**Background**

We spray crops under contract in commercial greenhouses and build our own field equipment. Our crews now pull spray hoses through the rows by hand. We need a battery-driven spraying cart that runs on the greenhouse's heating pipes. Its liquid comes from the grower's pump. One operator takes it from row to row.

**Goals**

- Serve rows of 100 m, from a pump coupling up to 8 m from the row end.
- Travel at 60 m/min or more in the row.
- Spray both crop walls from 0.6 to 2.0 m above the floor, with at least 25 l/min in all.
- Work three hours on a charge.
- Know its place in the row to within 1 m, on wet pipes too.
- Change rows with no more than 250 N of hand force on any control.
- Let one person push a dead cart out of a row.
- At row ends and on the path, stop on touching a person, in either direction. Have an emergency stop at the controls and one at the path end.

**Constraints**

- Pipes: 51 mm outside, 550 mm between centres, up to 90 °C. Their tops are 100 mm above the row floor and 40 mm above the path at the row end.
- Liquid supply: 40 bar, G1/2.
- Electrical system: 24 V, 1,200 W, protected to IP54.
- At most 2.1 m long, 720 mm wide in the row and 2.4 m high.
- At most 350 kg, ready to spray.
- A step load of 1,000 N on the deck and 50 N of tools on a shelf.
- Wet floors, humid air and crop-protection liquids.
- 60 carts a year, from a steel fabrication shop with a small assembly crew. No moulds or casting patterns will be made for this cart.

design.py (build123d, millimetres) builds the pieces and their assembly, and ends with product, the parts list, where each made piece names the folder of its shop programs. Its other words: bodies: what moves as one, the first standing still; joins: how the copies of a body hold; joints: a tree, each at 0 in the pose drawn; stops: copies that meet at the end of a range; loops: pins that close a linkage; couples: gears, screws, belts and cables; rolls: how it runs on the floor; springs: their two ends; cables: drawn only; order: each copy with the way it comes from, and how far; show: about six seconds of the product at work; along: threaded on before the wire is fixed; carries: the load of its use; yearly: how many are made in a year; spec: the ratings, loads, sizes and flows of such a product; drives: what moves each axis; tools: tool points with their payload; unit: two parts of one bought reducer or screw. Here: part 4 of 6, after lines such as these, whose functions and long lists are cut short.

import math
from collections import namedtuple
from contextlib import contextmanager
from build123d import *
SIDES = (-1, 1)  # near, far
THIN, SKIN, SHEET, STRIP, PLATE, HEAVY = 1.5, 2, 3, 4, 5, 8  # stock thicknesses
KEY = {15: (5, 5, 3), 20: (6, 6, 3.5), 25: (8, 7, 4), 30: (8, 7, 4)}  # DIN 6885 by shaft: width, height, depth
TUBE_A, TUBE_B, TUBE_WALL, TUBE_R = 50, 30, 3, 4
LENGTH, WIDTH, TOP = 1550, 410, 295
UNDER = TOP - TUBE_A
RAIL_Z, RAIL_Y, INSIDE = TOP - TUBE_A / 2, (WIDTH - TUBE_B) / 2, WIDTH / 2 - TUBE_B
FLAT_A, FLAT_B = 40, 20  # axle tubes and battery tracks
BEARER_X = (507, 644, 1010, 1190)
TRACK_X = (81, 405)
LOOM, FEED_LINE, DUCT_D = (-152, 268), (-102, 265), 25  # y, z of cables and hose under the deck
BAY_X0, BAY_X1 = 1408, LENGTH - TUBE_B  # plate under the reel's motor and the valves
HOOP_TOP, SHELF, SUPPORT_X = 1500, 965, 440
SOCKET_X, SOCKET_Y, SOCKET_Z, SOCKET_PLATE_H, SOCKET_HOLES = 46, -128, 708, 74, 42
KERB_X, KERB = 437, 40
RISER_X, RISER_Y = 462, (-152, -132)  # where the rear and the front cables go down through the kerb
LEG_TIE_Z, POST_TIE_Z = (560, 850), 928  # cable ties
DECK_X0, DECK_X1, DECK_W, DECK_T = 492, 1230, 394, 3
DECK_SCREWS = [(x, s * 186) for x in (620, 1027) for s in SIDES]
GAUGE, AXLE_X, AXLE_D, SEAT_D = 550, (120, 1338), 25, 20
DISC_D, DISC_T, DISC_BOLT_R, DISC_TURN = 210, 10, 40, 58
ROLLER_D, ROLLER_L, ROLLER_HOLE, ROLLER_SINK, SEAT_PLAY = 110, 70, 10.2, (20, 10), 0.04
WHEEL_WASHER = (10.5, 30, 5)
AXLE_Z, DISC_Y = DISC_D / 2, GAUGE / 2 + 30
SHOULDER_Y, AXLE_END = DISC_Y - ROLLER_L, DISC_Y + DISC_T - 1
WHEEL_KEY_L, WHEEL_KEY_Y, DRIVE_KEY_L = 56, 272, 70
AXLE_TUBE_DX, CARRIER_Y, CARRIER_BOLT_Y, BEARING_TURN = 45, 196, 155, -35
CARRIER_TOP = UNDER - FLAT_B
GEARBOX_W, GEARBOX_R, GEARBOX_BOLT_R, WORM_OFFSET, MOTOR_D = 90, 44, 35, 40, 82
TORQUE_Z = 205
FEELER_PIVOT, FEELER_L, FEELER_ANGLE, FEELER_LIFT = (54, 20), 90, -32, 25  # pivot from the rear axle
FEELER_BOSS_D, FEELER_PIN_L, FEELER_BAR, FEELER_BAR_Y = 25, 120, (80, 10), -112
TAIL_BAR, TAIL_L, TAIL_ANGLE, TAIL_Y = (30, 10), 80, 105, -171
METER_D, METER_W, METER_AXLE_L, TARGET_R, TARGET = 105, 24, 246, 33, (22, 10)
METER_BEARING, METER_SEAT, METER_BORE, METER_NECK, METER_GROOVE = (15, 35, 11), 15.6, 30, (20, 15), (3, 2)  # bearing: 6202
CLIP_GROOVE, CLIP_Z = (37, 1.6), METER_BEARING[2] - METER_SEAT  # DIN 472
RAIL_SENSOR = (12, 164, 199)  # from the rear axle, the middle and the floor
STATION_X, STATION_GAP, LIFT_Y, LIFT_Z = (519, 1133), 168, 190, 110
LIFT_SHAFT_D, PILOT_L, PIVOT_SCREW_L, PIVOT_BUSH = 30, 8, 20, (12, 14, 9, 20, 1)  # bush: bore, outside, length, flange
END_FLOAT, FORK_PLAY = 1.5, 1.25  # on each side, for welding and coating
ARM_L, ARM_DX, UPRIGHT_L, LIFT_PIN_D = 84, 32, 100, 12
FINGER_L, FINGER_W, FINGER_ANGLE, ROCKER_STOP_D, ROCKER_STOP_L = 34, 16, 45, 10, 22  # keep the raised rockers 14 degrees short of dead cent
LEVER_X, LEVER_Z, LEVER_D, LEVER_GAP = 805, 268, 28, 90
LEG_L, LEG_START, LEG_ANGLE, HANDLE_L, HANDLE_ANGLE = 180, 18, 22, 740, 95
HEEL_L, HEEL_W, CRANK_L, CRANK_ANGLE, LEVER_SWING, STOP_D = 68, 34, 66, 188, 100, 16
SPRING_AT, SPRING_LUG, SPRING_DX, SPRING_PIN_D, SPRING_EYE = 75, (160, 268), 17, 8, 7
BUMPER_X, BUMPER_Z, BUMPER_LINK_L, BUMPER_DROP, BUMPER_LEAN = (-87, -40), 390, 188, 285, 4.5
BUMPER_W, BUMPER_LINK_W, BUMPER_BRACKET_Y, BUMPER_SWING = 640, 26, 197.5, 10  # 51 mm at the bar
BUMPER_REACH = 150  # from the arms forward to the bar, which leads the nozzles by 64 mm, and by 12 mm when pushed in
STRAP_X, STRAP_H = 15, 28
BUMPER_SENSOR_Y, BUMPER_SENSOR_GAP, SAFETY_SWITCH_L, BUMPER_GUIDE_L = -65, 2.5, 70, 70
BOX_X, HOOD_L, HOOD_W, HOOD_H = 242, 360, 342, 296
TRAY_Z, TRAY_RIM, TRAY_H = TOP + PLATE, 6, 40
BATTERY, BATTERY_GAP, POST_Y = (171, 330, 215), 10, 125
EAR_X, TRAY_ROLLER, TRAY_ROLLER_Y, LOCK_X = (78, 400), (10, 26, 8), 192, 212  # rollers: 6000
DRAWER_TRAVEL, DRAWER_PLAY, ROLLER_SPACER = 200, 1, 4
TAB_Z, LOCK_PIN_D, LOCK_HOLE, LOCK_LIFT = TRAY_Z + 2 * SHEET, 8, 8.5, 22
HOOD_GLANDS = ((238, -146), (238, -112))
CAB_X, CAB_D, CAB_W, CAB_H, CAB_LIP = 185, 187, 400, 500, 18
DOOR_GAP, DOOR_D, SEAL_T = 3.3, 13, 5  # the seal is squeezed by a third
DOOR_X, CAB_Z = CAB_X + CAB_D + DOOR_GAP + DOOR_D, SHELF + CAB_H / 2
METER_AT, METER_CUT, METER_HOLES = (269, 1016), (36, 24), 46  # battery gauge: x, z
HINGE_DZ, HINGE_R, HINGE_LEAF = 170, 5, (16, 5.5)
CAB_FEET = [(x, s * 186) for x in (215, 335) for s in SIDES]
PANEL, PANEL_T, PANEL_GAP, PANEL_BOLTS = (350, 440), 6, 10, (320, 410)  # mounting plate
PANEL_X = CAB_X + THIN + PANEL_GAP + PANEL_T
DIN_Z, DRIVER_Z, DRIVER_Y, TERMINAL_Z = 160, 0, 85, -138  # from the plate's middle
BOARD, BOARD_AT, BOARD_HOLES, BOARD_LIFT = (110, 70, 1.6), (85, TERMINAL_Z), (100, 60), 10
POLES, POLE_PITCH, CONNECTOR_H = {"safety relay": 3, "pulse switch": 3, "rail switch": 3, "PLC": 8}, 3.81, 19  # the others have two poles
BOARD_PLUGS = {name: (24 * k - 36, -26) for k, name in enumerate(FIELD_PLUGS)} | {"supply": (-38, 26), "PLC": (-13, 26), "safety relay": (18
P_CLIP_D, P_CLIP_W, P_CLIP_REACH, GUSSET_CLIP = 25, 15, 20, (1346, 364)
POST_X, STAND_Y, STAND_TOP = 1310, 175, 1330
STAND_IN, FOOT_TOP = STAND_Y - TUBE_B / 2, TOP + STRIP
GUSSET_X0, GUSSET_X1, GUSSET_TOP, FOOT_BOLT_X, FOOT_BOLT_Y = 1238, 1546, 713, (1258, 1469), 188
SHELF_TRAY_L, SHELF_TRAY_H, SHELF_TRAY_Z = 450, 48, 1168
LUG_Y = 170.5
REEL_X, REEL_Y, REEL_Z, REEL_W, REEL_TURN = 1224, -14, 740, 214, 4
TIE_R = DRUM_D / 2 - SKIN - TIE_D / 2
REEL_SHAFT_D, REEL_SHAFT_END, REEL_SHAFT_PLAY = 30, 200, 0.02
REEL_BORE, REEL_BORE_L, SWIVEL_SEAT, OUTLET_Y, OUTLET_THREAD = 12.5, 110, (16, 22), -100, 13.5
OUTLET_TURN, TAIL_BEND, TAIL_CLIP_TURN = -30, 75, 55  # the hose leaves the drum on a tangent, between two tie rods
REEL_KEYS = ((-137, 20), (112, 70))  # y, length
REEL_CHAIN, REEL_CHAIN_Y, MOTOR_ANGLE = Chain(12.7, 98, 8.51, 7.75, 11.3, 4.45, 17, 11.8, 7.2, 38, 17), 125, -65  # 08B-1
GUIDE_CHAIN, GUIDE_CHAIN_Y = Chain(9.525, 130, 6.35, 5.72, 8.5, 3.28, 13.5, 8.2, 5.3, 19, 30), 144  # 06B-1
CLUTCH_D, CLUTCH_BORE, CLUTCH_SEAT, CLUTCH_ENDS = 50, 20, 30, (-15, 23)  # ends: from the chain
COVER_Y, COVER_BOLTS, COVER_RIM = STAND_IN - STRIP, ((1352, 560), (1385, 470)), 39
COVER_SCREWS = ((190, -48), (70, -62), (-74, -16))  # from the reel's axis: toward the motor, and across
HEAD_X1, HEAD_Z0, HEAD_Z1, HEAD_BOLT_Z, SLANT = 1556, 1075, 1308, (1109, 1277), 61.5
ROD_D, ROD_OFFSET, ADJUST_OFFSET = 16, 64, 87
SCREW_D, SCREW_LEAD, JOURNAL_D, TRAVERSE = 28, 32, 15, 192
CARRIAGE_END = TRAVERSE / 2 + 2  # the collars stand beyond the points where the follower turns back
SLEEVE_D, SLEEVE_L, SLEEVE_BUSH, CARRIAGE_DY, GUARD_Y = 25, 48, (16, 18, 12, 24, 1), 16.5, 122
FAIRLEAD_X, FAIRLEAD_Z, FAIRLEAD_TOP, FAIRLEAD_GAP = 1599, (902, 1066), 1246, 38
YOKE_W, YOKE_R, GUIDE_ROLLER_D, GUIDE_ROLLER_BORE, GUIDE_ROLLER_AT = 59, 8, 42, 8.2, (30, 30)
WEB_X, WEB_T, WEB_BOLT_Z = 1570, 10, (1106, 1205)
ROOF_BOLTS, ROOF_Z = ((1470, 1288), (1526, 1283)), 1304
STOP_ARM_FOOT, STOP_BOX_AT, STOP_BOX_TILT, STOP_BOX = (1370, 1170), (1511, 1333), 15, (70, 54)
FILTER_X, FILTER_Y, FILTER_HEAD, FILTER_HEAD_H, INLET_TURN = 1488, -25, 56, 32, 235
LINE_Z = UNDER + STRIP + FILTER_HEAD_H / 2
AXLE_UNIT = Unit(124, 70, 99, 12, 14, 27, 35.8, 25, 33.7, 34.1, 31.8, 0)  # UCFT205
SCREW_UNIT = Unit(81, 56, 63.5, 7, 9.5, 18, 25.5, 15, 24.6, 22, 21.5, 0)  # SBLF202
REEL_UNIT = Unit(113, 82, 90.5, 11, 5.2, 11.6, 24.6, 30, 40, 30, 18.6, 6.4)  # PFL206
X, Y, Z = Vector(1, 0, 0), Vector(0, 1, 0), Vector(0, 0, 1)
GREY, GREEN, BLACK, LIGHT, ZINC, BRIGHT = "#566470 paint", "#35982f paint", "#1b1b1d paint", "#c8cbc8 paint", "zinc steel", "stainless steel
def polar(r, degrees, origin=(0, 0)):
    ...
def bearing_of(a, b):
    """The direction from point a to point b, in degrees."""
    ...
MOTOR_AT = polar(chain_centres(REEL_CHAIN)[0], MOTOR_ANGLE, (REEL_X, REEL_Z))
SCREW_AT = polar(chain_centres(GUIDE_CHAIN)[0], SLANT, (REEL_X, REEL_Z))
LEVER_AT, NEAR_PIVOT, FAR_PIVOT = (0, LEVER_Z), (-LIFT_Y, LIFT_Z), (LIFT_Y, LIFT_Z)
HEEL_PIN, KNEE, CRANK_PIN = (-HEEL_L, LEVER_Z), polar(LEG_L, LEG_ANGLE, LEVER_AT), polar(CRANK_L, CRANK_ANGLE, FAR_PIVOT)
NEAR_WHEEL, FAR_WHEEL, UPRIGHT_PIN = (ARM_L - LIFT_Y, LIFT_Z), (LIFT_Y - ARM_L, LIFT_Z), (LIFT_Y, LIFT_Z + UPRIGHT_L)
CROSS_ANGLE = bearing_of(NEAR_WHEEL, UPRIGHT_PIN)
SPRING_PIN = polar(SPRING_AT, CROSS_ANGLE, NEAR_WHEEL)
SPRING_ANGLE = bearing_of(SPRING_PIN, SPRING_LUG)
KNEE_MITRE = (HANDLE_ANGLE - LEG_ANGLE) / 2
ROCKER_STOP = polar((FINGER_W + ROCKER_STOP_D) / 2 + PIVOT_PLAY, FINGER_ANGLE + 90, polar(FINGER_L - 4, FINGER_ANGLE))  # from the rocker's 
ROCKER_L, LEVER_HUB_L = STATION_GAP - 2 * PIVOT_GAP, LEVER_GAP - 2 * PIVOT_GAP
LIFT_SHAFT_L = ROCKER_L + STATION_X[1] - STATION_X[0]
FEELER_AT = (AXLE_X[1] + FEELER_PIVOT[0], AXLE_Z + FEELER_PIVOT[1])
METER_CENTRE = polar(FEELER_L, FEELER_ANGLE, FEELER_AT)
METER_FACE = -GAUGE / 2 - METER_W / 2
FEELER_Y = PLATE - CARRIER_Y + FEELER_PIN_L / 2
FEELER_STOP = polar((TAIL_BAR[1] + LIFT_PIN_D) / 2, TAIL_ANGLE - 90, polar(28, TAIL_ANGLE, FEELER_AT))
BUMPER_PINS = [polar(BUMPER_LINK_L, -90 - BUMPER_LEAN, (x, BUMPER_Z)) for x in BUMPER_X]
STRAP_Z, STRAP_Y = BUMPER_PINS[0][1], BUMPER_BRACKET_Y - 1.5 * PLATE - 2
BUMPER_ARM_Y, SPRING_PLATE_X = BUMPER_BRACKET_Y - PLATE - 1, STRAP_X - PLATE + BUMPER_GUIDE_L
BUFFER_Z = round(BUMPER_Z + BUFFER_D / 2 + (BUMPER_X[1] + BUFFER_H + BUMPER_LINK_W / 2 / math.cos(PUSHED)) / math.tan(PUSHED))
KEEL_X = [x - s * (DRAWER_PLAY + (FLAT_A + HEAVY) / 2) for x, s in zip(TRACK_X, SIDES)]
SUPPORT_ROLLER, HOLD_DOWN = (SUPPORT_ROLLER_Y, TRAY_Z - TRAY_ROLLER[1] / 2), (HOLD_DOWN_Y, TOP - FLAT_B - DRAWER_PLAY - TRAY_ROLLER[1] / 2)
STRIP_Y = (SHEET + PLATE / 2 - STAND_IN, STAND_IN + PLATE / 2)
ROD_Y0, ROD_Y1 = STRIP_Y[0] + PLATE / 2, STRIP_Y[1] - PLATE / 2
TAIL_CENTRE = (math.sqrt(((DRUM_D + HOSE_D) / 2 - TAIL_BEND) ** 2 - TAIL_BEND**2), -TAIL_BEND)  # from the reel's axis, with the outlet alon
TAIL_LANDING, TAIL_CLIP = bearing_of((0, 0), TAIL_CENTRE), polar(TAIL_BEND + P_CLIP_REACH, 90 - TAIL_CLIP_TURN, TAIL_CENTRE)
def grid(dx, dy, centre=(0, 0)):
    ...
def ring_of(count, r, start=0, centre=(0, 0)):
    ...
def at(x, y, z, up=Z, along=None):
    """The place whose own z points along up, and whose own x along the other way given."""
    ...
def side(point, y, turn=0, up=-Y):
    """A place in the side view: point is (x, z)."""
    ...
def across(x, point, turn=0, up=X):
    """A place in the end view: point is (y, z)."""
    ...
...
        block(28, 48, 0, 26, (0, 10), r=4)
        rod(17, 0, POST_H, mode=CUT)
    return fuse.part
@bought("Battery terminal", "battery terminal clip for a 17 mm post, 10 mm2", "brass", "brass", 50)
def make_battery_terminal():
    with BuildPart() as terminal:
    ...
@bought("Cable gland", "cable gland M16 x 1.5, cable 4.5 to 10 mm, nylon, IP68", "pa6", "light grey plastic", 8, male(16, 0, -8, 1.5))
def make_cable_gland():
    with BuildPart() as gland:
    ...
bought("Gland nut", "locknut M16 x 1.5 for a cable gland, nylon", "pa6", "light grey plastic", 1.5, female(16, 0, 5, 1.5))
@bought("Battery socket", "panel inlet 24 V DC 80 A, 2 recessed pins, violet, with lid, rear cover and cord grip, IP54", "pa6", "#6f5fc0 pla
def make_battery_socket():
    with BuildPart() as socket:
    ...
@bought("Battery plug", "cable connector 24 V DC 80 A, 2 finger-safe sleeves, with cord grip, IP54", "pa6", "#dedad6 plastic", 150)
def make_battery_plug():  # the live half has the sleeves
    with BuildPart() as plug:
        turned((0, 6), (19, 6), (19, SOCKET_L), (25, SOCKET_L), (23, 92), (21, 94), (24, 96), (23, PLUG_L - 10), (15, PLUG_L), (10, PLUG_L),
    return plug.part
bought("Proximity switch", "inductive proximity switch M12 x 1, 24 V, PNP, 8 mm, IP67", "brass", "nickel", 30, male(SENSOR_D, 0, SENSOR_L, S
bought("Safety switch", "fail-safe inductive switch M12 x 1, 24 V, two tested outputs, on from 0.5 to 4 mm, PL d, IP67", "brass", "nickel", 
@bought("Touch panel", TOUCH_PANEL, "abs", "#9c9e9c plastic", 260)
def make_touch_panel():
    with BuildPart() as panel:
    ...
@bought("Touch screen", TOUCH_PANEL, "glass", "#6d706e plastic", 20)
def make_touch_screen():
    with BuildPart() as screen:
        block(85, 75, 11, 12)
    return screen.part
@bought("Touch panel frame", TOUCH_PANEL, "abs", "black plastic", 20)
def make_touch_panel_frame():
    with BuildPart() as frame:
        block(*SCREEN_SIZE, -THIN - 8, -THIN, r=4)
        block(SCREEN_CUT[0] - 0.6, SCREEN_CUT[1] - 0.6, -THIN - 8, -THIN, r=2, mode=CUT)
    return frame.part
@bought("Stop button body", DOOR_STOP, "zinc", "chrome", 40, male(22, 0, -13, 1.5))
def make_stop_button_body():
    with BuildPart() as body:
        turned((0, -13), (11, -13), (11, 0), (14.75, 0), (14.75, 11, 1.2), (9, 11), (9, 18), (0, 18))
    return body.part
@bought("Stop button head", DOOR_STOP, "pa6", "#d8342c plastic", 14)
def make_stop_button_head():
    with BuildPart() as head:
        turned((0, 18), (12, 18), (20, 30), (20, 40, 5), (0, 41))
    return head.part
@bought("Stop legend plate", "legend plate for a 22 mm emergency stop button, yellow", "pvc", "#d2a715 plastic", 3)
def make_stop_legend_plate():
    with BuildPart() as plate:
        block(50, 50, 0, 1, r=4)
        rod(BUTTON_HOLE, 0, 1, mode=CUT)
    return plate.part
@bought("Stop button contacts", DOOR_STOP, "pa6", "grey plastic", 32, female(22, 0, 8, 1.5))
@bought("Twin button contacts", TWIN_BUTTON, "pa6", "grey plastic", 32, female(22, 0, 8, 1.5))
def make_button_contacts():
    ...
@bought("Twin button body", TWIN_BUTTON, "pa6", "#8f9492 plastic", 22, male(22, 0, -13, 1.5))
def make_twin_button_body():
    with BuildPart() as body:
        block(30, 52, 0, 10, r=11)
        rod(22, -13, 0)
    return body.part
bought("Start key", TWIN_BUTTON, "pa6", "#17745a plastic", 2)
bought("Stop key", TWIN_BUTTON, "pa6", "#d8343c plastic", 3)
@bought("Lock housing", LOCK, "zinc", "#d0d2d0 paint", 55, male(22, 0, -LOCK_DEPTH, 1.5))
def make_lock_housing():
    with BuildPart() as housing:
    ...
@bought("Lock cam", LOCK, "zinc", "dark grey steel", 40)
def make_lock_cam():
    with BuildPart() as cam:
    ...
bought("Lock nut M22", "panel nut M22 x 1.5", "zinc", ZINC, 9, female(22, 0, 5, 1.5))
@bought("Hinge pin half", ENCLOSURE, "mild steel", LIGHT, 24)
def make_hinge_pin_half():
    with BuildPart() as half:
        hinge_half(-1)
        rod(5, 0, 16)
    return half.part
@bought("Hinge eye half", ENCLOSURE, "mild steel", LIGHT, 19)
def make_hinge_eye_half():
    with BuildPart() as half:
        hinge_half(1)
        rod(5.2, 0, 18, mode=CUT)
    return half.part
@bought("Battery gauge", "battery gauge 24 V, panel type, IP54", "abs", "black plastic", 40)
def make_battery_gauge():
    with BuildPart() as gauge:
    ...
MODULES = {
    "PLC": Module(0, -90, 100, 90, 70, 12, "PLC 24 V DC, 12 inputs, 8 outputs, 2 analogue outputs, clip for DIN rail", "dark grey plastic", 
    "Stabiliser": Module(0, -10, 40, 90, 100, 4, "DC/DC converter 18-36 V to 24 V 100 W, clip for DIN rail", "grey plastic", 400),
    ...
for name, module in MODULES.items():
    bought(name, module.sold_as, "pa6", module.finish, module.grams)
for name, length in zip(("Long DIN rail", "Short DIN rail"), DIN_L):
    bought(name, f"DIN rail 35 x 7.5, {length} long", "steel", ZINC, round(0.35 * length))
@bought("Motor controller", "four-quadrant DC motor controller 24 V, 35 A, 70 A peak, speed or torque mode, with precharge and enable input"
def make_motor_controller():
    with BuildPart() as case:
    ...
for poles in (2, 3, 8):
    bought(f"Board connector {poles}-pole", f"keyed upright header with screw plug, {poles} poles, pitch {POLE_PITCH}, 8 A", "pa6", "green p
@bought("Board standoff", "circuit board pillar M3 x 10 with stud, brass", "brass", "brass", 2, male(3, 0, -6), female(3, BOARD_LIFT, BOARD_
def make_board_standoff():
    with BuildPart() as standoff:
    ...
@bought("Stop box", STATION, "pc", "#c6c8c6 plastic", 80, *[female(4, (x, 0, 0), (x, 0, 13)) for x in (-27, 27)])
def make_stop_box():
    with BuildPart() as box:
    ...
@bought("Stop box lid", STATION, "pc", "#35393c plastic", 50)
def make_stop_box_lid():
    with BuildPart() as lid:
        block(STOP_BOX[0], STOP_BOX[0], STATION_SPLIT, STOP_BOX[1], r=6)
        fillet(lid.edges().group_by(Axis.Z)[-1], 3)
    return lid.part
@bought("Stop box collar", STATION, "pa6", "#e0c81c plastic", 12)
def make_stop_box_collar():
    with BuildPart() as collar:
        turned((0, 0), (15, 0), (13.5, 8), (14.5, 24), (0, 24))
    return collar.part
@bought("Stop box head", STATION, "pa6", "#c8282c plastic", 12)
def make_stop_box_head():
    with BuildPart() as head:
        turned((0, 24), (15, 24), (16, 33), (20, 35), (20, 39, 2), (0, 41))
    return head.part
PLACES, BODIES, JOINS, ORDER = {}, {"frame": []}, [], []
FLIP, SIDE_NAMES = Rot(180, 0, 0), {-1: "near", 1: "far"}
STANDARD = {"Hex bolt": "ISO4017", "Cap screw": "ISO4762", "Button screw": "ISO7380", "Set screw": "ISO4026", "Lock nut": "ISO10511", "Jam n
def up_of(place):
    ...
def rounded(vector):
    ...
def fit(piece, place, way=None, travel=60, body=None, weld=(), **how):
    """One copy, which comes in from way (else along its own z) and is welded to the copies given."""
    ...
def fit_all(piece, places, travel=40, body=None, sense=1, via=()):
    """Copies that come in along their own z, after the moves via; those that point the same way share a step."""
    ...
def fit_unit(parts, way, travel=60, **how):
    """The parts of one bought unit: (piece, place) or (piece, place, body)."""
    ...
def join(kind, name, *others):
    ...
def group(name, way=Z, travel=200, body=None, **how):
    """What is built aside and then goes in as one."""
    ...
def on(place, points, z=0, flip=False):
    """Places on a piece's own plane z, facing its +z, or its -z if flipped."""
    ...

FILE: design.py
def nuts(d, places, body=None, via=(), kind="Lock nut"):
    PIECES[f"{kind} M{d}"] = {"bought": f"{STANDARD[kind]} M{d}"}
    return fit_all(f"{kind} M{d}", places, 16, body, via=via)


def screws(kind, d, length, places, grip=None, body=None, via=(), nuts_via=()):
    """Screws with their heads on the places, and lock nuts grip further on."""
    PIECES[f"{kind} M{d}x{length}"] = {"bought": f"{STANDARD[kind]} M{d}x{length}", "finish": ZINC}
    names = fit_all(f"{kind} M{d}x{length}", places, length + 2, body, via=via)
    if grip:
        nuts(d, [place * Pos(0, 0, -grip) * FLIP for place in places], body, nuts_via)
    return names


def grub(hub, way, z, shaft, length=6, body=None, reach=0):
    """A set screw in a hub, on its own side way, with its tip on the shaft."""
    place = hub * at(*(way * (shaft / 2 + length) + Z * z), way)
    return screws("Set screw", 6, length, [place], body=body, via=[rounded(up_of(place) * reach)] if reach else ())


def shoulder_screw(d, length, seat, body=None):
    (thread, tail, head, height, _), name = SHOULDER[d], f"Shoulder screw {d}x{length}"
    grams = round((d * d * length + 0.8 * thread * thread * tail + 0.9 * head * head * height) * 0.00617)
    bought(name, f"shoulder screw {d} x {length}, M{thread}, ISO 7379, 12.9, zinc flake", "alloy steel 12.9", ZINC, grams, male(thread, 0, -tail))
    return fit(name, seat, travel=length + tail, body=body)


def pivot(d, length, place, body=None, nut_at=0, **nut):
    """A shoulder screw whose shoulder is centred on the place, and its lock nut."""
    seat = place * Pos(0, 0, -length / 2)
    screw = shoulder_screw(d, length, seat, body)
    nuts(SHOULDER[d][0], [seat * Pos(0, 0, -nut_at) * FLIP], body, **nut)
    return screw


def key(shaft, d, length, z, body=None):
    width, height, depth = KEY[d]
    name = f"Key {width}x{height}x{length}"
    bought(name, f"parallel key DIN6885 A {width} x {height} x {length}, steel C45", "steel C45", "bright steel", round(width * height * (length - 0.2 * width) * 0.00785, 1))
    return fit(name, shaft * at(d / 2 - depth, 0, z, X, Z), Plane(shaft).x_dir, 20, body)


def flange_unit(name, place, body, ring_turn=90, travel=150):
    """A flange bearing; gives the place of its inner ring."""
    ring = place * Rot(0, 0, ring_turn)
    fit_unit([(f"{name} housing", place, "frame"), (f"{name} ring", ring, body)], up_of(place), travel)
    return ring


def corner(kind, place, radius, width, tubes):
    """A rounded corner about the place's own z, filling the quarter between its x and y."""
    out = Plane(place)
    way = (out.x_dir + out.y_dir).normalized()
    cheeks = [fit(f"{kind} corner cheek", place * Pos(0, 0, s * (width - SHEET) / 2), way, weld=tubes) for s in SIDES]
    fit(f"{kind} corner back", place * at(radius, 0, 0, -X, Y), way, weld=[*tubes, *cheeks])


def hoop_corners(x, y, z, posts, top):
    for s, post in zip(SIDES, posts):
        corner("Hoop", at(x, s * y, z, X * s, Y * s), TUBE_B, TUBE_A, [post, top])


def sensor(place, z, piece="Proximity switch"):
    """An inductive switch between two nuts, in a plate that begins z behind its face."""
    with group(f"{piece.lower()} {len(PLACES.get(piece, [])) + 1}", up_of(place), z + PLATE + 2):
        fit(piece, place)
        fit("Sensor nut", place * Pos(0, 0, z + PLATE))
    fit("Sensor nut", place * Pos(0, 0, z) * FLIP, travel=z + 2)


def pivot_screws(place, length, body):
    """Through the frame's bushes into both ends of a pivot shaft, which is held by its cranks to tighten them."""
    for end in (place, place * FLIP):
        shoulder_screw(LIFT_PIN_D, PIVOT_SCREW_L, end * Pos(0, 0, length / 2 - PILOT_L), body)


def glands(places):
    fit_all("Cable gland", places)
    fit_all("Gland nut", [place * Pos(0, 0, -THIN) * FLIP for place in places], 15)


def hose_clip(place):
    clip = fit("Hose clip", place, travel=40)
    screws("Button screw", 6, 8, [place * Pos(0, 0, SKIN)])
    return clip


NAMED = {}  # copies that joints, stops and springs refer to


def weld_frame():
    """MIG-welded in a jig, then powder coated."""
    near = fit("Near rail", at(LENGTH / 2, -RAIL_Y, RAIL_Z))
    ties = [fit("Front rail", at(TUBE_B / 2, 0, RAIL_Z, along=-Y), Y, weld=[near]), fit("Rear rail", at(LENGTH - TUBE_B / 2, 0, RAIL_Z, along=Y), Y, weld=[near])]
    ties += [fit("Deck bearer", at(x, 0, RAIL_Z, along=Y), weld=[near]) for x in BEARER_X]
    ties += [fit("Battery track", at(x, 0, TOP - FLAT_B / 2, along=Y), weld=[near]) for x in TRACK_X]
    bearers = [fit("Lever bearer", across(LEVER_X + s * (LEVER_GAP + HEAVY) / 2, LEVER_AT), Z, 100, weld=[near]) for s in SIDES]
    rails = [near, fit("Far rail", at(LENGTH / 2, RAIL_Y, RAIL_Z, along=-X), Y, weld=ties + bearers)]
    for s, rail in zip(SIDES, rails):
        for x in FOOT_BOLT_X:
            fit("Bolt sleeve M8", at(x, s * FOOT_BOLT_Y, RAIL_Z), weld=[rail])
    for y, z in LEVER_STOPS:
        fit("Lever stop", across(LEVER_X, (y, LEVER_Z + z)), travel=120, weld=bearers)
    for x in KEEL_X:
        fit("Drawer lug", across(x, SUPPORT_ROLLER), Z, weld=[near])
    fit("Bay plate", at(BAY_X0, 0, UNDER), -Z, weld=[*rails, ties[1]])
    tubes = [fit("Axle tube", at(x + s * AXLE_TUBE_DX, 0, UNDER - FLAT_B / 2, along=Y), -Z, weld=rails) for x in AXLE_X for s in SIDES]
    for tube, place in zip(tubes, PLACES["Axle tube"]):
        for s in SIDES:
            fit("Bolt sleeve M10", place * Pos(s * CARRIER_BOLT_Y, 0), -Z, weld=[tube])
    fit("Torque lug", side((AXLE_X[0], TORQUE_Z), (PLATE - GEARBOX_W) / 2), -Z, weld=tubes[:2])
    fit("Spring plate", across(SPRING_PLATE_X, (0, STRAP_Z)), -Z, weld=tubes[:1])
    fit("Switch plate", across(-PLATE, (BUMPER_SENSOR_Y, STRAP_Z)), -X, weld=ties[:1])
    for k, x in enumerate(STATION_X):
        for s in SIDES:
            hanger = fit("Hanger", across(x + s * (STATION_GAP + HEAVY) / 2, NEAR_PIVOT), -Z, weld=rails[:1])
        fit("Rocker stop", PLACES["Hanger"][-1] * Pos(*ROCKER_STOP, HEAVY / 2 - ROCKER_STOP_L), travel=30, weld=[hanger])
        fit("Hanger", across(x + SIDES[k] * (STATION_GAP + HEAVY) / 2, FAR_PIVOT, 180, -X), -Z, weld=rails[1:])
        fit("Spring lug", across(x + SPRING_DX, SPRING_LUG, SPRING_ANGLE) * Rot(90, 0, 0), -Z, weld=rails[1:])
    posts = [fit("Hoop post", at(TUBE_A / 2, s * RAIL_Y, (TOP + HOOP_TOP - TUBE_B) / 2, Y, Z), Z, weld=[rail, ties[0]]) for s, rail in zip(SIDES, rails)]
    fit("Socket plate", at(SOCKET_X, 0, SOCKET_Z, -X, -Y), weld=posts)
    with group("hoop top"):
        hoop_corners(TUBE_A / 2, INSIDE, HOOP_TOP - TUBE_B, posts, fit("Hoop top", at(TUBE_A / 2, 0, HOOP_TOP - TUBE_B / 2, along=Y)))
    legs = []
    for s, rail, post, name in zip(SIDES, rails, posts, ("Near", "Far")):
        legs.append(fit("Support leg", at(SUPPORT_X + TUBE_A / 2, s * RAIL_Y, (TOP + SHELF - TUBE_A) / 2, Y, Z), Z, weld=[rail]))
        beam = fit(f"{name} support arm", at((SUPPORT_X + TUBE_A) / 2, s * RAIL_Y, SHELF - TUBE_A / 2), Y * s, weld=[post])
        corner("Support", side((SUPPORT_X, SHELF - TUBE_A), s * RAIL_Y), TUBE_A, TUBE_B, [legs[-1], beam])
        fit("Bumper bracket", side((0, BUMPER_Z), s * BUMPER_BRACKET_Y), -X, weld=[post])
    fit("Battery kerb", at(KERB_X, 0, TOP), X, weld=legs)


BUFFERS = [at(0, s * BUMPER_ARM_Y, BUFFER_Z, -X) for s in SIDES]


def fit_frame_inserts():
    """What goes into the frame after coating."""
    for points, z, piece in ((DECK_SCREWS, TOP, "rail"), (CAB_FEET, SHELF, "support arm")):
        for x, y in points:
            join("crimp", fit("Rivet nut", at(x, y, z), travel=20), f"{'Near' if y < 0 else 'Far'} {piece}-1")
    for place in BUFFERS:
        join("crimp", fit("Rivet nut", place, travel=20), "Front rail-1")
    join("press", fit("Kerb grommet", at(RISER_X, sum(RISER_Y) / 2, TOP + SHEET), travel=20), "Battery kerb-1")
    join("snap", fit("Post cable tie", at(TUBE_A / 2, -INSIDE, POST_TIE_Z, Y, Z), travel=20), "Hoop post-1")
    for z in LEG_TIE_Z:
        join("snap", fit("Leg cable tie", at(RISER_X, -INSIDE, z, Y), travel=20), "Support leg-1")
    join("press", fit("Bearer grommet", across(TUBE_B, FEED_LINE), travel=TUBE_B + 4), "Front rail-1")
    join("glue", fit("Type plate", at(SOCKET_X, 86, SOCKET_Z - 4, X)), "Socket plate-1")
    for piece, middles in (("Hanger", STATION_X), ("Lever bearer", [LEVER_X])):
        for k, place in enumerate(PLACES[piece], 1):
            inward = (X * min((x - place.position.X for x in middles), key=abs)).normalized()
            join("press", fit("Pivot bush", at(*(place.position + inward * HEAVY / 2), inward), travel=20), f"{piece}-{k}")
    for piece, grommet in (("Deck bearer", "Bearer grommet"), ("Lever bearer", "Plate grommet"), ("Hanger", "Plate grommet")):
        length = GROMMETS[grommet][1]
        for k, place in enumerate(PLACES[piece], 1):
            if place.position.X > RISER_X and place.position.Y <= 0:
                s = 1 if (piece == "Hanger") == (place.position.X > LEVER_X) else -1
                for duct in (LOOM,) if piece == "Hanger" else (LOOM, FEED_LINE):
                    join("press", fit(grommet, across(place.position.X + s * length / 2, duct, up=X * s), travel=length + 4), f"{piece}-{k}")


STATIONS = ("front", "rear")
LINK_DX, HEEL_DX = ARM_DX + (PLATE + STRIP) / 2 + FORK_PLAY, (LEVER_D + PLATE) / 2


def fit_lift():
    shaft = across(sum(STATION_X) / 2, FAR_PIVOT)
    with group("lift shaft", -Z, body="lift shaft"):
        tube = fit("Lift shaft", shaft)
        for s in SIDES:
            fit("Lever crank", across(LEVER_X + s * HEEL_DX, FAR_PIVOT, CRANK_ANGLE), X * s, 450, weld=[tube])
        for x, s in zip(STATION_X, SIDES):
            for dx in (-s * ARM_DX, s * ARM_DX):
                fit("Bell crank", across(x + dx, FAR_PIVOT), X * s, 130, weld=[tube])
    pivot_screws(shaft, LIFT_SHAFT_L, "lift shaft")
    for x, name in zip(STATION_X, STATIONS):
        rocker = across(x, NEAR_PIVOT)
        with group(f"{name} rocker", -Z, body=f"{name} rocker"):
            tube = fit("Rocker tube", rocker)
            for s in SIDES:
                fit("Lift crank", across(x + s * ARM_DX, NEAR_PIVOT), X * s, weld=[tube])
            fit("Rocker finger", across(x + ROCKER_L / 2 - PLATE, NEAR_PIVOT, FINGER_ANGLE), X, weld=[tube])
        pivot_screws(rocker, ROCKER_L, f"{name} rocker")
        with group(f"{name} cross link", body=f"{name} cross link", path=[[0, -70, -55], [0, 0, -150]]):
            pin = fit("Spring pin", across(x, SPRING_PIN))
            for s in SIDES:
                fit("Cross link", across(x + s * LINK_DX, NEAR_WHEEL, CROSS_ANGLE), X * s, weld=[pin])
        fit("Lift wheel", across(x, NEAR_WHEEL), -Z, 100, f"{name} near wheel")
        inward = X * (1 if x < LEVER_X else -1)
        pivot(LIFT_PIN_D, 80, across(x, NEAR_WHEEL, up=inward), f"{name} rocker")
        pivot(LIFT_PIN_D, 80, across(x, UPRIGHT_PIN, up=inward), "lift shaft")
        fit("Lift spring", across(x + SPRING_DX, SPRING_PIN, SPRING_ANGLE) * at(SPRING_HOOKS[0], 0, 0, X, -Y), path=[[0, -20, 25], [0, 0, 200]])
    hub, slope = across(LEVER_X, LEVER_AT), bearing_of(HEEL_PIN, CRANK_PIN)
    with group("lever", Vector(0, *polar(-1, slope)), 320, "lever"):
        tube = fit("Lever hub", hub)
        heels = [fit("Lever heel", across(LEVER_X + s * HEEL_DX, LEVER_AT), X * s, weld=[tube]) for s in SIDES]
        leg = fit("Lever leg", across(LEVER_X, KNEE, LEG_ANGLE), Z, weld=heels)
        handle = fit("Lever handle", across(LEVER_X, KNEE, HANDLE_ANGLE), Z, weld=[leg])
        fit("Lever gusset", across(LEVER_X, polar(LEVER_D / 2 / polar(1, KNEE_MITRE)[0], LEG_ANGLE + KNEE_MITRE + 90, KNEE)), weld=[leg, handle])
        join("press", fit("Handle plug", at(LEVER_X, *polar(HANDLE_L, HANDLE_ANGLE, KNEE), Vector(0, *polar(1, HANDLE_ANGLE)))), handle)
        for s, name in zip(SIDES, STATIONS):
            fit("Lever link", across(LEVER_X + s * (HEEL_DX + PLATE + 0.5), HEEL_PIN, slope), X * s, body=f"{name} lever link")
        pivot(LIFT_PIN_D, 50, across(LEVER_X, HEEL_PIN))
    pivot_screws(hub, LEVER_HUB_L, "lever")
    pivot(LIFT_PIN_D, 50, across(LEVER_X, CRANK_PIN, up=-X), "lift shaft")
    for x, s, name in zip(STATION_X, SIDES, STATIONS):
        fit("Lift wheel", across(x, FAR_WHEEL), -Z, 100, f"{name} far wheel")
        pivot(LIFT_PIN_D, 70, across(x, FAR_WHEEL, up=X * s), "lift shaft")


def fit_reel_drive():
    bracket = side(MOTOR_AT, MOTOR_FACE_Y, 180, Y)
    case = bracket * Pos(0, 0, -GEARBOX_W / 2)
    output = side(MOTOR_AT, MOTOR_FACE_Y - GEARBOX_W / 2, second_sprocket_turn(REEL_CHAIN, MOTOR_ANGLE), Y)
    with group("reel drive"):
        fit_unit([("Reel gearbox", case), ("Reel motor", case), ("Reel motor shaft", output, "reel motor")], Z)
        fit("Motor bracket", bracket)
        screws("Hex bolt", 6, 16, on(bracket, ring_of(4, GEARBOX_BOLT_R, 45), PLATE))
        key(output, CLUTCH_BORE, OUTPUT_KEY[1], OUTPUT_KEY[0], "reel motor")
    feet = on(Pos(), MOTOR_FEET, UNDER + STRIP + PLATE)
    fit_all("Washer M8", feet, 10)
    screws("Hex bolt", 8, 25, [foot * Pos(0, 0, WASHER_T) for foot in feet], WASHER_T + PLATE + STRIP)
    clutch = output * Pos(0, 0, REEL_CHAIN_Y - output.position.Y)
    fit_unit([("Slip clutch", clutch, "reel motor"), ("Motor sprocket", clutch, "reel motor")], Y, 100)
    grub(clutch, -Y, CLUTCH_GRUB, CLUTCH_BORE, 8, "reel motor")


def fit_filter():
    head = Pos(FILTER_X, FILTER_Y, LINE_Z)
    with group("filter and valve"):
        fit("Filter", head)
        fit("Spray valve", head * at(-FILTER_FACE, 0, 0, -X, Z))
        fit("Pressure gauge", head * at(0, -FILTER_FACE, 0, -Y, Z))
        fit("Hose elbow", ELBOWS[1])
        fit("Hose end", FEED_ENDS[0])
    screws("Cap screw", 5, 12, on(head, FILTER_SCREWS, -FILTER_TOP - STRIP, True))
    join("press", fit("Filter tap handle", head * at(0, 0, TAP_Z, X)), "Filter-1")


def sprocket(name, place, way, body):
    fit(name, place, way, 100, body)
    grub(place, -Y, grub_height(SPROCKETS[name]), SPROCKETS[name].bore, 8, body, 90)


PULSE_TAB = side(METER_CENTRE, METER_FACE + METER_W + 20, 180)
SWITCHES = {  # own z runs from the sensing face to the cable
    "pulse switch": PULSE_TAB * Pos(TARGET_R, 0, 17) * FLIP,
    "rail switch": at(AXLE_X[1] + RAIL_SENSOR[0], -RAIL_SENSOR[1], RAIL_SENSOR[2]),
    "bumper switch": at(STRAP_X - PLATE - BUMPER_SENSOR_GAP, BUMPER_SENSOR_Y, STRAP_Z, -X),  # on only while the strap is at rest before it
}


def fit_feeler():
    """The trailing arm with the measuring wheel, on the near rear carrier."""
    root, wheel = side(FEELER_AT, FEELER_BAR_Y, FEELER_ANGLE), side(METER_CENTRE, METER_FACE, -12)
    sensor(SWITCHES["rail switch"], CARRIER_TOP - PLATE - RAIL_SENSOR[2])
    with group("feeler", body="feeler", path=[[30, 0, -20], [200, 0, 0]]):
        hub = fit("Feeler boss", side(FEELER_AT, FEELER_Y))
        bar = fit("Feeler arm", root * Pos(FEELER_BOSS_D / 2, 0), weld=[hub])
        fit("Feeler tail", side(FEELER_AT, TAIL_Y, TAIL_ANGLE) * Pos(FEELER_BOSS_D / 2, 0), weld=[hub])
        stub = fit("Feeler axle", wheel * Pos(0, 0, CLIP_Z - 0.2 - METER_AXLE_L), Plane(root).x_dir, weld=[bar])
        fit("Pulse switch tab", PULSE_TAB, weld=[stub])
        sensor(SWITCHES["pulse switch"], 17 - PLATE)
        with group("measuring wheel", -Y, body="measuring wheel"):
            disc = fit("Measuring wheel", wheel)
            for k, axis in enumerate(TARGET_AXES):
                target = join("press", fit("Pulse target", wheel * Rot(0, 0, 120 * k) * Pos(TARGET_R, 0)), disc)
                join("press", fit("Target pin", wheel * axis * Pos(0, 0, METER_D / 2 - METER_GROOVE[1] - 0.5), travel=30), target)
            seat = wheel * Pos(0, 0, -METER_SEAT)
            join("press", fit_unit([("Wheel bearing outer", seat), ("Wheel bearing inner", seat, "feeler")], -Y)[0], disc)
            join("snap", fit("Bore circlip", wheel * Pos(0, 0, CLIP_Z), travel=20), disc)
        fit("Bearing washer", seat * Pos(0, 0, METER_BEARING[2]))
        screws("Hex bolt", 8, 20, [seat * Pos(0, 0, METER_BEARING[2] + 2)])
    pivot(LIFT_PIN_D, FEELER_PIN_L, side(FEELER_AT, FEELER_Y, up=Y), nut_at=PLATE)
    NAMED["feeler stop"] = pivot(LIFT_PIN_D, 40, side(FEELER_STOP, TAIL_Y, up=Y), nut_at=PLATE)


BRAKE_RELEASE = side((AXLE_X[0], AXLE_Z), 0) * Pos(*RELEASE_AT, RELEASE_Z)


def fit_axle(x, piece, body):
    shaft, driven = side((x, AXLE_Z), 0), piece == "Drive axle"
    carriers = [at(x, s * CARRIER_Y, AXLE_Z, Y * -s, X * s) for s in SIDES]
    with group(body, -Z, 250):
        fit(piece, shaft, body=body)
        if driven:
            key(shaft, AXLE_D, DRIVE_KEY_L, 0, body)
            fit_unit([("Travel gearbox", shaft), ("Travel motor", shaft), ("Travel brake", shaft), ("Travel output", shaft, body), ("Brake release", BRAKE_RELEASE, "brake release")], -Y, 400)
            grub(shaft, -Y, OUTPUT_GRUB, AXLE_D, body=body)
            fit("Torque arm", shaft * Pos(0, 0, (GEARBOX_W + PLATE) / 2), travel=300)
            screws("Hex bolt", 6, 16, on(shaft, ring_of(4, GEARBOX_BOLT_R, 45), GEARBOX_W / 2 + PLATE))
        for s, carrier in zip(SIDES, carriers):
            with group(f"{body} {SIDE_NAMES[s]} carrier", Y * s, 160):
                fit("Wheel carrier", carrier)
                seat = carrier * Rot(0, 0, -BEARING_TURN) * FLIP
                ring = flange_unit("Axle bearing", seat, body)
                screws("Hex bolt", 10, 35, on(seat, ring_of(2, AXLE_UNIT.bolts / 2), AXLE_UNIT.flange), AXLE_UNIT.flange + PLATE)
            grub(ring, X, AXLE_UNIT.grub, AXLE_D, body=body)
    screws("Hex bolt", 10, 40, on(Pos(), grid(2 * AXLE_TUBE_DX, 2 * CARRIER_BOLT_Y, (x, 0)), CARRIER_TOP - PLATE, True), PLATE + FLAT_B, nuts_via=[[-30, 0, 0], [0, 0, 60]] * driven)
    if driven:
        screws("Hex bolt", 10, 25, [side((x, TORQUE_Z), -GEARBOX_W / 2 - PLATE)], 2 * PLATE)
    else:
        fit_feeler()
    for s in SIDES:
        key(shaft, SEAT_D, WHEEL_KEY_L, -s * WHEEL_KEY_Y, body)
        hub = side((x, AXLE_Z), s * SHOULDER_Y, up=Y * s)
        with group(f"{body} {SIDE_NAMES[s]} wheel", Y * s, body=body):
            core = fit("Wheel hub", hub)
            fit("Wheel disc", hub * Pos(0, 0, ROLLER_L), weld=[core])
            join("press", fit("Rail roller", hub, Y * -s, 90), core)
            sinks = on(hub, ring_of(4, DISC_BOLT_R, DISC_TURN), ROLLER_SINK[1], True)
            fit_all("Roller sleeve", [sink * FLIP for sink in sinks], 90, sense=-1)
            fit_all("Roller washer", sinks)
            screws("Cap screw", 6, 70, [sink * Pos(0, 0, WASHER_T) for sink in sinks])
        fit("Wheel washer", hub * Pos(0, 0, ROLLER_L + DISC_T), body=body)
        screws("Hex bolt", 10, 25, [hub * Pos(0, 0, ROLLER_L + DISC_T + WHEEL_WASHER[2])], body=body)


def fit_bumper():
    hang = -90 - BUMPER_LEAN
    sensor(SWITCHES["bumper switch"], SWITCHES["bumper switch"].position.X, "Safety switch")
    fit_all("Bumper buffer", BUFFERS)
    with group("bumper", -Z, 250, "bumper"):
        middle = side(polar(BUMPER_DROP + FLAT_B / 2, hang, (BUMPER_X[1], BUMPER_Z)), 0, -BUMPER_LEAN) * Pos(-BUMPER_REACH, 0)
        bar = fit("Bumper bar", middle * at(0, 0, 0, Y, Z))
        for s in SIDES:
            fit("Bumper arm", side((BUMPER_X[1], BUMPER_Z), s * BUMPER_ARM_Y, hang), Z, weld=[bar])
        for end in (middle, middle * FLIP):
            join("press", fit("Bar plug", end * Pos(0, 0, BUMPER_W / 2 - 3)), bar)
        fit("Bumper strap", at(STRAP_X, 0, STRAP_Z, -X), X, 150, "bumper strap")
        for s, name in zip(SIDES, ("near", "far")):
            fit("Bumper link", side((BUMPER_X[0], BUMPER_Z), s * BUMPER_ARM_Y, hang), Y * s, body=f"{name} bumper link")
            for pin in BUMPER_PINS:
                pivot(8, 12, side(pin, s * (STRAP_Y + 0.5), up=Y * -s), "bumper strap")
    for s in SIDES:
        for x in BUMPER_X:
            pivot(8, 12, side((x, BUMPER_Z), s * (BUMPER_BRACKET_Y + BUMPER_ARM_Y) / 2, up=Y * -s))
    fit("Bumper spring", at(STRAP_X, 0, STRAP_Z, X), -Z)
    NAMED["bumper guide"] = pivot(8, BUMPER_GUIDE_L, at(SPRING_PLATE_X - BUMPER_GUIDE_L / 2, 0, STRAP_Z, -X), nut_at=PLATE, kind="Jam nut", via=[[0, 0, -150]])


def fit_deck():
    fit("Deck", at(DECK_X0, 0, TOP), path=[[0, 45, 8], [0, 0, 900]])
    screws("Button screw", 6, 16, on(Pos(), DECK_SCREWS, TOP + DECK_T))


COVER_WALL = side((REEL_X, REEL_Z), COVER_Y - 2 * SKIN - COVER_RIM, MOTOR_ANGLE)


def weld_stand():
    gussets = [fit("Near gusset", at(POST_X, -STAND_IN, TOP, Y, -X))]
    tie = fit("Stand tie", at(GUSSET_X1 - TUBE_B / 2, 0, TOP + 2 * STRIP + TUBE_A / 2, X, Y), Y, weld=gussets)
    gussets.append(fit("Far gusset", at(POST_X, STAND_IN, TOP, -Y), Y, weld=[tie]))
    posts = [fit("Reel post", at(POST_X, s * STAND_Y, (POST_Z0 + POST_Z1) / 2, Y * -s, Z), Z, 450, weld=[plate]) for s, plate in zip(SIDES, gussets)]
    with group("stand top"):
        hoop_corners(POST_X, STAND_IN, POST_Z1, posts, fit("Stand top", at(POST_X, 0, STAND_TOP - TUBE_B / 2, along=Y)))
    for s, post in zip(SIDES, posts):
        fit("Bearing lug", side((REEL_X, REEL_Z), s * LUG_Y), -X, weld=[post])
        for z in HEAD_BOLT_Z:
            fit("Bolt sleeve M8", at(POST_X, s * STAND_Y, z, X), weld=[post])
    fit("Top tray", at(POST_X - (TUBE_A + SHELF_TRAY_L) / 2, 0, SHELF_TRAY_Z), -X, weld=posts)
    for z, y, wall in zip(POST_WAYS, (STRIP - STAND_IN, -STAND_IN), (gussets[0], posts[0])):
        join("press", fit("Post grommet", at(POST_X, y, z, Y)), wall)
    NAMED["stand clip"] = hose_clip(STAND_CLIP)
    with group("chain cover", -Y, 60):
        fit("Rear cover wall", COVER_WALL, weld=[fit("Chain cover", side((REEL_X, REEL_Z), COVER_Y, MOTOR_ANGLE))])
    screws("Hex bolt", 6, 16, [side(point, STAND_IN, up=Y) for point in COVER_BOLTS], STRIP + SKIN)


def fit_reel():
    def hub(y):
        return side((REEL_X, REEL_Z), y, REEL_TURN)

    def hub_plate(y, way, name):
        with group(name, way, 150):
            fit("Hub boss", hub(y), weld=[fit("Hub disc", hub(y))])

    near, far, ties = REEL_Y - REEL_W / 2, REEL_Y + REEL_W / 2, ring_of(6, TIE_R, 30)
    seats = [side((REEL_X, REEL_Z), s * (LUG_Y + PLATE / 2), 90, Y * s) for s in SIDES]
    tail = hub(OUTLET_Y) * Rot(0, 0, OUTLET_TURN)
    with group("reel", -X, 900, "reel"):
        fit("Reel shaft", hub(0))
        for y, length in REEL_KEYS:
            key(hub(0), REEL_SHAFT_D, length, -y)
        hub_plate(near - SKIN, -Y, "near hub")
        grub(hub(near - SKIN), -Y, 16, REEL_SHAFT_D, 8)
        with group("near flange", Y, 350):
            fit("Reel rim", hub(near - SKIN / 2), weld=[fit("Reel flange", hub(near - SKIN / 2))])
        outlet = fit("Drum hose end", tail * at(REEL_SHAFT_D / 2, 0, 0, X))
        fit_all("Tie rod", on(hub(near), ties, flip=True))
        screws("Cap screw", 8, 20, on(hub(near), ties, SKIN + SHEET))
        with group("drum", Y, 330):
            drum = fit("Reel drum", hub(REEL_Y) * Rot(0, 0, OUTLET_TURN - 21))
            fit("Drum lug", tail * Location((0, 0, P_CLIP_D / 2), bearing_of((0, 0), TAIL_CLIP)), weld=[drum])
            join("glue", fit("Drum grommet", PLACES["Reel drum"][0], Plane(PLACES["Reel drum"][0]).x_dir, 20), drum)
        anchor = hose_clip(tail * Location((*TAIL_CLIP, P_CLIP_D / 2), bearing_of(TAIL_CLIP, TAIL_CENTRE)) * FLIP)
        join("clamp", anchor, join("crimp", fit("Hose tail", tail, in_place="threaded"), outlet))
        fit("Wound hose", hub(REEL_Y), Y, 330)
        with group("far flange", Y):
            fit("Reel rim", hub(far + SKIN / 2), weld=[fit("Reel flange", hub(far + SKIN / 2))])
        hub_plate(far + SKIN + SHEET, Y, "far hub")
        screws("Button screw", 8, 20, on(hub(far), ties, -SKIN - SHEET, True))
        sprocket("Reel sprocket", hub(REEL_CHAIN_Y), Y, "reel")
        sprocket("Guide drive sprocket", hub(GUIDE_CHAIN_Y), Y, "reel")
        for seat in seats:
            grub(flange_unit("Reel bearing", seat, "reel", 45), X, REEL_UNIT.grub, REEL_SHAFT_D)
    for seat in seats:
        screws("Cap screw", 10, 25, on(seat, ring_of(2, REEL_UNIT.bolts / 2), REEL_UNIT.flange), REEL_UNIT.flange + PLATE, nuts_via=[[-130, 0, 0]])
    fit_unit([("Swivel spindle", hub(-REEL_SHAFT_END), "reel"), ("Swivel body", SWIVEL_PLACE)], -Y)
    fit("Hose elbow", ELBOWS[0])


YOKES = [at(FAIRLEAD_X, REEL_Y, FAIRLEAD_Z[0] - PLATE), at(FAIRLEAD_X, REEL_Y, FAIRLEAD_Z[1] + PLATE, -Z)]
LEVEL_ROLLERS = {name: yoke_at * at(GUIDE_ROLLER_AT[0], 0, GUIDE_ROLLER_AT[1], Y * s) for name, yoke_at, s in zip(("lower roller", "upper roller"), YOKES, (1, -1))}
UPRIGHT_ROLLERS = {name: at(FAIRLEAD_X, REEL_Y + s * FAIRLEAD_GAP / 2, FAIRLEAD_Z[0]) for name, s in zip(("near roller", "far roller"), SIDES)}


def fit_fairlead():
    web_y, pins = REEL_Y + CARRIAGE_DY - (PLATE + WEB_T) / 2, ring_of(2, FAIRLEAD_GAP / 2, 90)
    with group("fairlead", X, body="carriage"):
        upper = fit("Upper yoke", YOKES[1])
        web = fit("Fairlead web", side((WEB_X, FAIRLEAD_Z[1] + PLATE), web_y), Z, weld=[upper])
        fit("Fairlead cap", at(FAIRLEAD_X, REEL_Y, FAIRLEAD_TOP), weld=[web])
        screws("Button screw", 8, 20, on(YOKES[1], pins, flip=True))
        fit_all("Roller pin", list(UPRIGHT_ROLLERS.values()), sense=-1)
        fit("Fairlead post", at(FAIRLEAD_X, REEL_Y, FAIRLEAD_Z[1] + PLATE), X)
        screws("Button screw", 8, 20, [YOKES[1] * Pos(0, 0, PLATE), at(FAIRLEAD_X, REEL_Y, FAIRLEAD_TOP + SHEET)])
        for name, place in UPRIGHT_ROLLERS.items():
            fit("Upright roller", place, -Z, 180, name)
        fit("Lower yoke", YOKES[0], -Z)
        screws("Button screw", 8, 20, on(YOKES[0], pins, flip=True))
        for name, place in LEVEL_ROLLERS.items():
            fit("Level roller", place, X, body=name)
            pivot(8, 60, place)
    screws("Hex bolt", 6, 25, [side((WEB_X, z), web_y + WEB_T / 2 + PLATE, up=Y) for z in WEB_BOLT_Z], WEB_T + PLATE, "carriage")


STOP_ARM = side(STOP_BOX_AT, -STAND_IN, -STOP_BOX_TILT)
STOP_SEAT = STOP_ARM * at(0, 0, -PLATE - 40, Y)

def fit_head():
    """The hose guide: reversing screw, carriage and fairlead between two side plates."""
    def slant(y, up=-Y):
        return side(SCREW_AT, y, SLANT, up)

    shaft, rods = side(SCREW_AT, 0, second_sprocket_turn(GUIDE_CHAIN, SLANT) - 72), ring_of(2, ROD_OFFSET)
    follower = side(SCREW_AT, REEL_Y + CARRIAGE_DY - PLATE / 2, SLANT + 90)
    with group("guide head", X, 400):
        fit_unit([("Reversing screw", shaft, "reversing screw"), ("Follower nut", follower, "carriage")], Z)
        with group("carriage", Y, 250, "carriage"):
            plate = fit("Carriage plate", side(SCREW_AT, REEL_Y + CARRIAGE_DY))
            tubes = {fit("Carriage sleeve", place, weld=[plate]): place for place in on(slant(REEL_Y + 1), rods)}
            for tube, place in tubes.items():
                for end in (place, place * FLIP):
                    join("press", fit("Sleeve bush", end * Pos(0, 0, SLEEVE_L / 2)), tube)
        screws("Hex bolt", 6, 16, on(follower, ring_of(2, 28), -PLATE, True), body="carriage")
        fit_fairlead()
        fit_all("Guide rod", on(slant(ROD_Y1), rods), 350)
        reach = CARRIAGE_END + SLEEVE_L / 2 + SLEEVE_BUSH[4]
        for collar in on(slant(REEL_Y + 1 - reach), rods[:1]) + on(slant(REEL_Y + 1 + reach, Y), rods):
            fit("Rod collar", collar * Rot(0, 0, 90))
            grub(collar, Y, COLLAR[2] / 2, ROD_D)
        fit("Chain guard", slant(GUARD_Y, Y), travel=100)
        for collar, turn in zip(on(slant(GUARD_Y + SKIN, Y), rods), (0, 180)):
            fit("Rod collar", collar * Rot(0, 0, turn))
            grub(collar * Rot(0, 0, turn), X, COLLAR[2] / 2, ROD_D)
        key(shaft, JOURNAL_D, SCREW_KEY[1], -SCREW_KEY[0], "reversing screw")
        sprocket("Screw sprocket", shaft * Pos(0, 0, -GUIDE_CHAIN_Y), Y, "reversing screw")
        for s, name, y in zip(SIDES, ("Near", "Far"), STRIP_Y):
            with group(f"{name.lower()} head plate", Y * s):
                fit("Adjuster strip", slant(y))
                ring = flange_unit("Screw bearing", slant(y + PLATE / 2, Y), "reversing screw")
                screws("Cap screw", 6, 25, on(slant(y - PLATE / 2), ring_of(2, SCREW_UNIT.bolts / 2)), PLATE + SCREW_UNIT.flange)
                fit(f"{name} head plate", at(SCREW_AT[0], s * STAND_IN, SCREW_AT[1], Y * -s, X * s), -Y)
                screws("Hex bolt", 6, 16, on(slant(y - PLATE / 2 - SHEET), ring_of(2, ADJUST_OFFSET)), SHEET + PLATE)
            screws("Cap screw", 8, 20, on(slant(y + s * PLATE / 2, Y * s), rods))
            grub(ring, X, SCREW_UNIT.grub, JOURNAL_D, body="reversing screw")
        fit("Head roof", at((ROOF_X0 + ROOF_X1) / 2, 0, ROOF_Z, -Z), Z)
        screws("Hex bolt", 6, 16, [side(ROOF_BOLTS[1], -STAND_IN), *[side(p, STAND_IN, up=Y) for p in ROOF_BOLTS]], SHEET + SKIN)
        with group("rear stop button", -Y):
            fit("Stop arm", STOP_ARM)
            knob = STOP_SEAT * Pos(0, 0, STOP_BOX[1])
            fit_unit([("Stop box", STOP_SEAT), ("Stop box lid", STOP_SEAT), ("Stop box collar", knob), ("Stop box head", knob)], up_of(knob))
            screws("Cap screw", 4, 16, on(STOP_SEAT, ring_of(2, 27), -PLATE, True))
        screws("Hex bolt", 6, 16, [side(STOP_ARM_FOOT, -STAND_IN - PLATE)], PLATE + SHEET)
        screws("Hex bolt", 6, 20, [side(ROOF_BOLTS[0], -STAND_IN - PLATE)], PLATE + SHEET + SKIN)
    for s in SIDES:
        screws("Hex bolt", 8, 65, [at(POST_X - TUBE_A / 2, s * STAND_Y, z, -X) for z in HEAD_BOLT_Z], TUBE_A + SHEET, nuts_via=[[0, s * 80, 0]])
    fit("Guide chain", side((REEL_X, REEL_Z), GUIDE_CHAIN_Y, SLANT), in_place="wound")


def fit_stand():
    with group("reel stand", path=[[0, 0, 150], [700, 0, 0]]):
        weld_stand()
        fit_reel()
        fit_head()
    for s in SIDES:
        screws("Button screw", 8, 65, on(Pos(), [(x, s * FOOT_BOLT_Y) for x in FOOT_BOLT_X], FOOT_TOP), STRIP + TUBE_A)
    fit("Reel chain", side((REEL_X, REEL_Z), REEL_CHAIN_Y, MOTOR_ANGLE), in_place="wound")
    front = side((REEL_X, REEL_Z), COVER_Y - SKIN, MOTOR_ANGLE)
    with group("front chain cover", path=[[-115, 0, 0], [-30, 0, 40], [-140, 0, 0]]):
        cover = fit("Front chain cover", front)
        for nut in fit_all("Clinch nut", on(front, COVER_SCREWS, SKIN)):
            join("press", nut, cover)
        fit("Front cover wall", COVER_WALL, weld=[cover])
    screws("Button screw", 6, 10, on(front, COVER_SCREWS, -SKIN, True))
    join("crimp", fit("Swivel hose", Pos(), in_place="threaded"), "Hose elbow-1", "Hose elbow-2")
    join("clamp", NAMED["stand clip"], "Swivel hose-1")


FLOOR_Z = TRAY_Z + SHEET
BATTERY_X, BATTERY_TOP = [BOX_X + s * (BATTERY[0] + BATTERY_GAP) / 2 for s in SIDES], FLOOR_Z + BATTERY[2]
SOCKET = at(SOCKET_X, SOCKET_Y, SOCKET_Z, X)


def drawer_roller(face, body=None, via=()):
    fit_all("Roller spacer", [face], 30, body, via=via)
    fit_all("Tray roller", [face * Pos(0, 0, ROLLER_SPACER)], 30, body, via=via)


def fit_drawer():  # each roller is drawn as one ring
    axis_z, stack = TOP + TRAY_ROLLER[1] / 2, ROLLER_SPACER + TRAY_ROLLER[2]
    for x, s in zip(KEEL_X, SIDES):
        face = across(x - s * HEAVY / 2, SUPPORT_ROLLER, up=X * -s)
        drawer_roller(face)
        screws("Hex bolt", 10, 20, [face * Pos(0, 0, stack)])
    with group("battery drawer", body="battery drawer", path=[[0, 0, 60], [0, -450, 0]]):
        tray = fit("Battery tray", at(BOX_X, 0, TRAY_Z))
        for piece, s in zip(("Tray pull", "Tray lock tab"), SIDES):
            fit(piece, at(LOCK_X, s * RAIL_Y, TAB_Z, along=Y * s), Y * s, weld=[tray])
        fit("Battery stud", at(BOX_X, 0, TRAY_Z), weld=[tray])
        fit("Tray back", side((BOX_X, TAB_Z), HOOD_W / 2 + TRAY_RIM - SHEET), Z, weld=[tray])
        for x in KEEL_X:
            fit("Tray keel", across(x, HOLD_DOWN), -Z, weld=[tray])
        for x in EAR_X:
            for s in SIDES:
                fit("Tray ear", at(x, s * TRAY_ROLLER_Y, axis_z, X * s, Y * s), Y * s, weld=[tray])
        ears = [at(x + out * PLATE / 2, s * TRAY_ROLLER_Y, axis_z, X * out) for x, out in zip(EAR_X, SIDES) for s in SIDES]
        fit_all("Shim ring", ears)
        fit_all("Tray roller", [ear * Pos(0, 0, 1) for ear in ears])
        screws("Hex bolt", 10, 30, [ear * Pos(0, 0, 1 + TRAY_ROLLER[2]) for ear in ears], 1 + TRAY_ROLLER[2] + PLATE)
    for x, s in zip(KEEL_X, SIDES):
        face, from_below = across(x + s * HEAVY / 2, HOLD_DOWN, up=X * s), [[0, -60, 0], [-s * 160, 0, 0], [0, 0, -250]]
        screws("Hex bolt", 10, 35, [face * Pos(0, 0, -HEAVY) * FLIP], body="battery drawer", via=[[-s * 110, 0, 0], [0, 0, -250]])
        drawer_roller(face, "battery drawer", from_below)
        nuts(10, [face * Pos(0, 0, stack)], "battery drawer", from_below)
    fit("Drawer pin", at(LOCK_X, RAIL_Y, TAB_Z + SHEET), body="drawer pin")


def fit_batteries():
    drawer, tray, over_rim = "battery drawer", "Battery tray-1", [[0, 0, TRAY_H], [0, -420, 0]]
    batteries = [join("rests", fit("Battery", at(x, 0, FLOOR_Z), body=drawer, path=over_rim), tray) for x in BATTERY_X]  # the clamp also holds them down
    fit("Battery clamp", at(BOX_X, 0, BATTERY_TOP), body=drawer)
    nuts(8, [at(BOX_X, 0, BATTERY_TOP + PLATE)], drawer)
    join("clamp", fit("Main fuse", at(BATTERY_X[0], -POST_Y, BATTERY_TOP), body=drawer), batteries[0])
    for k, s, way in ((0, 1, X), (1, 1, -X), (1, -1, Y)):
        join("clamp", fit("Battery terminal", at(BATTERY_X[k], s * POST_Y, BATTERY_TOP, along=way), body=drawer), batteries[k])
    fit("Battery socket", SOCKET)
    screws("Cap screw", 4, 16, on(SOCKET, grid(SOCKET_HOLES, SOCKET_HOLES), 5), 5 + SKIN, via=[[80, 0, 0]])
    with group("battery hood", body=drawer, path=over_rim):
        hood = fit("Battery hood", at(BOX_X, 0, FLOOR_Z + HOOD_H, -Z))
        for s in SIDES:
            fit("Hood end", across(BOX_X + s * (HOOD_L - THIN) / 2, (0, FLOOR_Z)), X * s, weld=[hood])
        glands(on(Pos(), HOOD_GLANDS, FLOOR_Z + HOOD_H))
    join("rests", hood, tray, "Tray back-1")
    fit("Battery plug", SOCKET, body="battery plug")  # its contacts and the lid's hook hold it; it is pulled to isolate the cart, and before hood or drawer move


PANEL_FACE = at(PANEL_X, 0, CAB_Z, X)
BOARD_PLACE = PANEL_FACE * Pos(*BOARD_AT, BOARD_LIFT)
HINGE_AT = (CAB_X + CAB_D + DOOR_GAP - HINGE_LEAF[1], CAB_W / 2 + HINGE_LEAF[1])
HINGES = [at(*HINGE_AT, CAB_Z + s * HINGE_DZ) for s in SIDES]
GAUGE_PLACE = side(METER_AT, -CAB_W / 2)


def on_door(point, out=0):
    return at(DOOR_X + out, point[0], CAB_Z + point[1], X)


def module_place(name):
    module = MODULES[name]
    return PANEL_FACE * Pos(DIN_AT[module.rail][0] + module.y, DIN_AT[module.rail][1])


def fit_panel():
    bolts = on(at(CAB_X, 0, CAB_Z, X), grid(*PANEL_BOLTS))
    screws("Hex bolt", 6, 30, [bolt * FLIP for bolt in bolts])
    fit_all("Plate spacer", [bolt * Pos(0, 0, THIN) for bolt in bolts], 250)
    with group("mounting plate", X, 250):
        fit("Mounting plate", PANEL_FACE * Pos(0, 0, -PANEL_T))
        for name, point in zip(("Long DIN rail", "Short DIN rail"), DIN_AT):
            fit(name, PANEL_FACE * Pos(*point))
        fit_all("Motor controller", on(PANEL_FACE, [(s * DRIVER_Y, DRIVER_Z) for s in SIDES]))
        screws("Cap screw", 4, 8, on(PANEL_FACE, DIN_SCREWS, 1))
        screws("Cap screw", 4, 10, on(PANEL_FACE, DRIVER_SCREWS, 4))
        for name, module in MODULES.items():
            join("clamp", fit(name, module_place(name), Y, 350), ("Long DIN rail-1", "Short DIN rail-1")[module.rail])
        posts = grid(*BOARD_HOLES, BOARD_AT)
        fit_all("Board standoff", on(PANEL_FACE, posts))
        with group("interface board", X):
            board = fit("Interface board", BOARD_PLACE)
            for name, point in BOARD_PLUGS.items():
                join("solder", fit(f"Board connector {POLES.get(name, 2)}-pole", BOARD_PLACE * Pos(*point, BOARD[2])), board)
        screws("Button screw", 3, 6, on(PANEL_FACE, posts, BOARD_LIFT + BOARD[2]))
    nuts(6, on(PANEL_FACE, grid(*PANEL_BOLTS)), via=[[250, 0, 0]])
    fit("Battery gauge", GAUGE_PLACE)
    screws("Button screw", 3, 10, on(GAUGE_PLACE, ring_of(2, METER_HOLES / 2), 3), 3 + THIN, nuts_via=[[0, 40, 0], [250, 0, 0]])
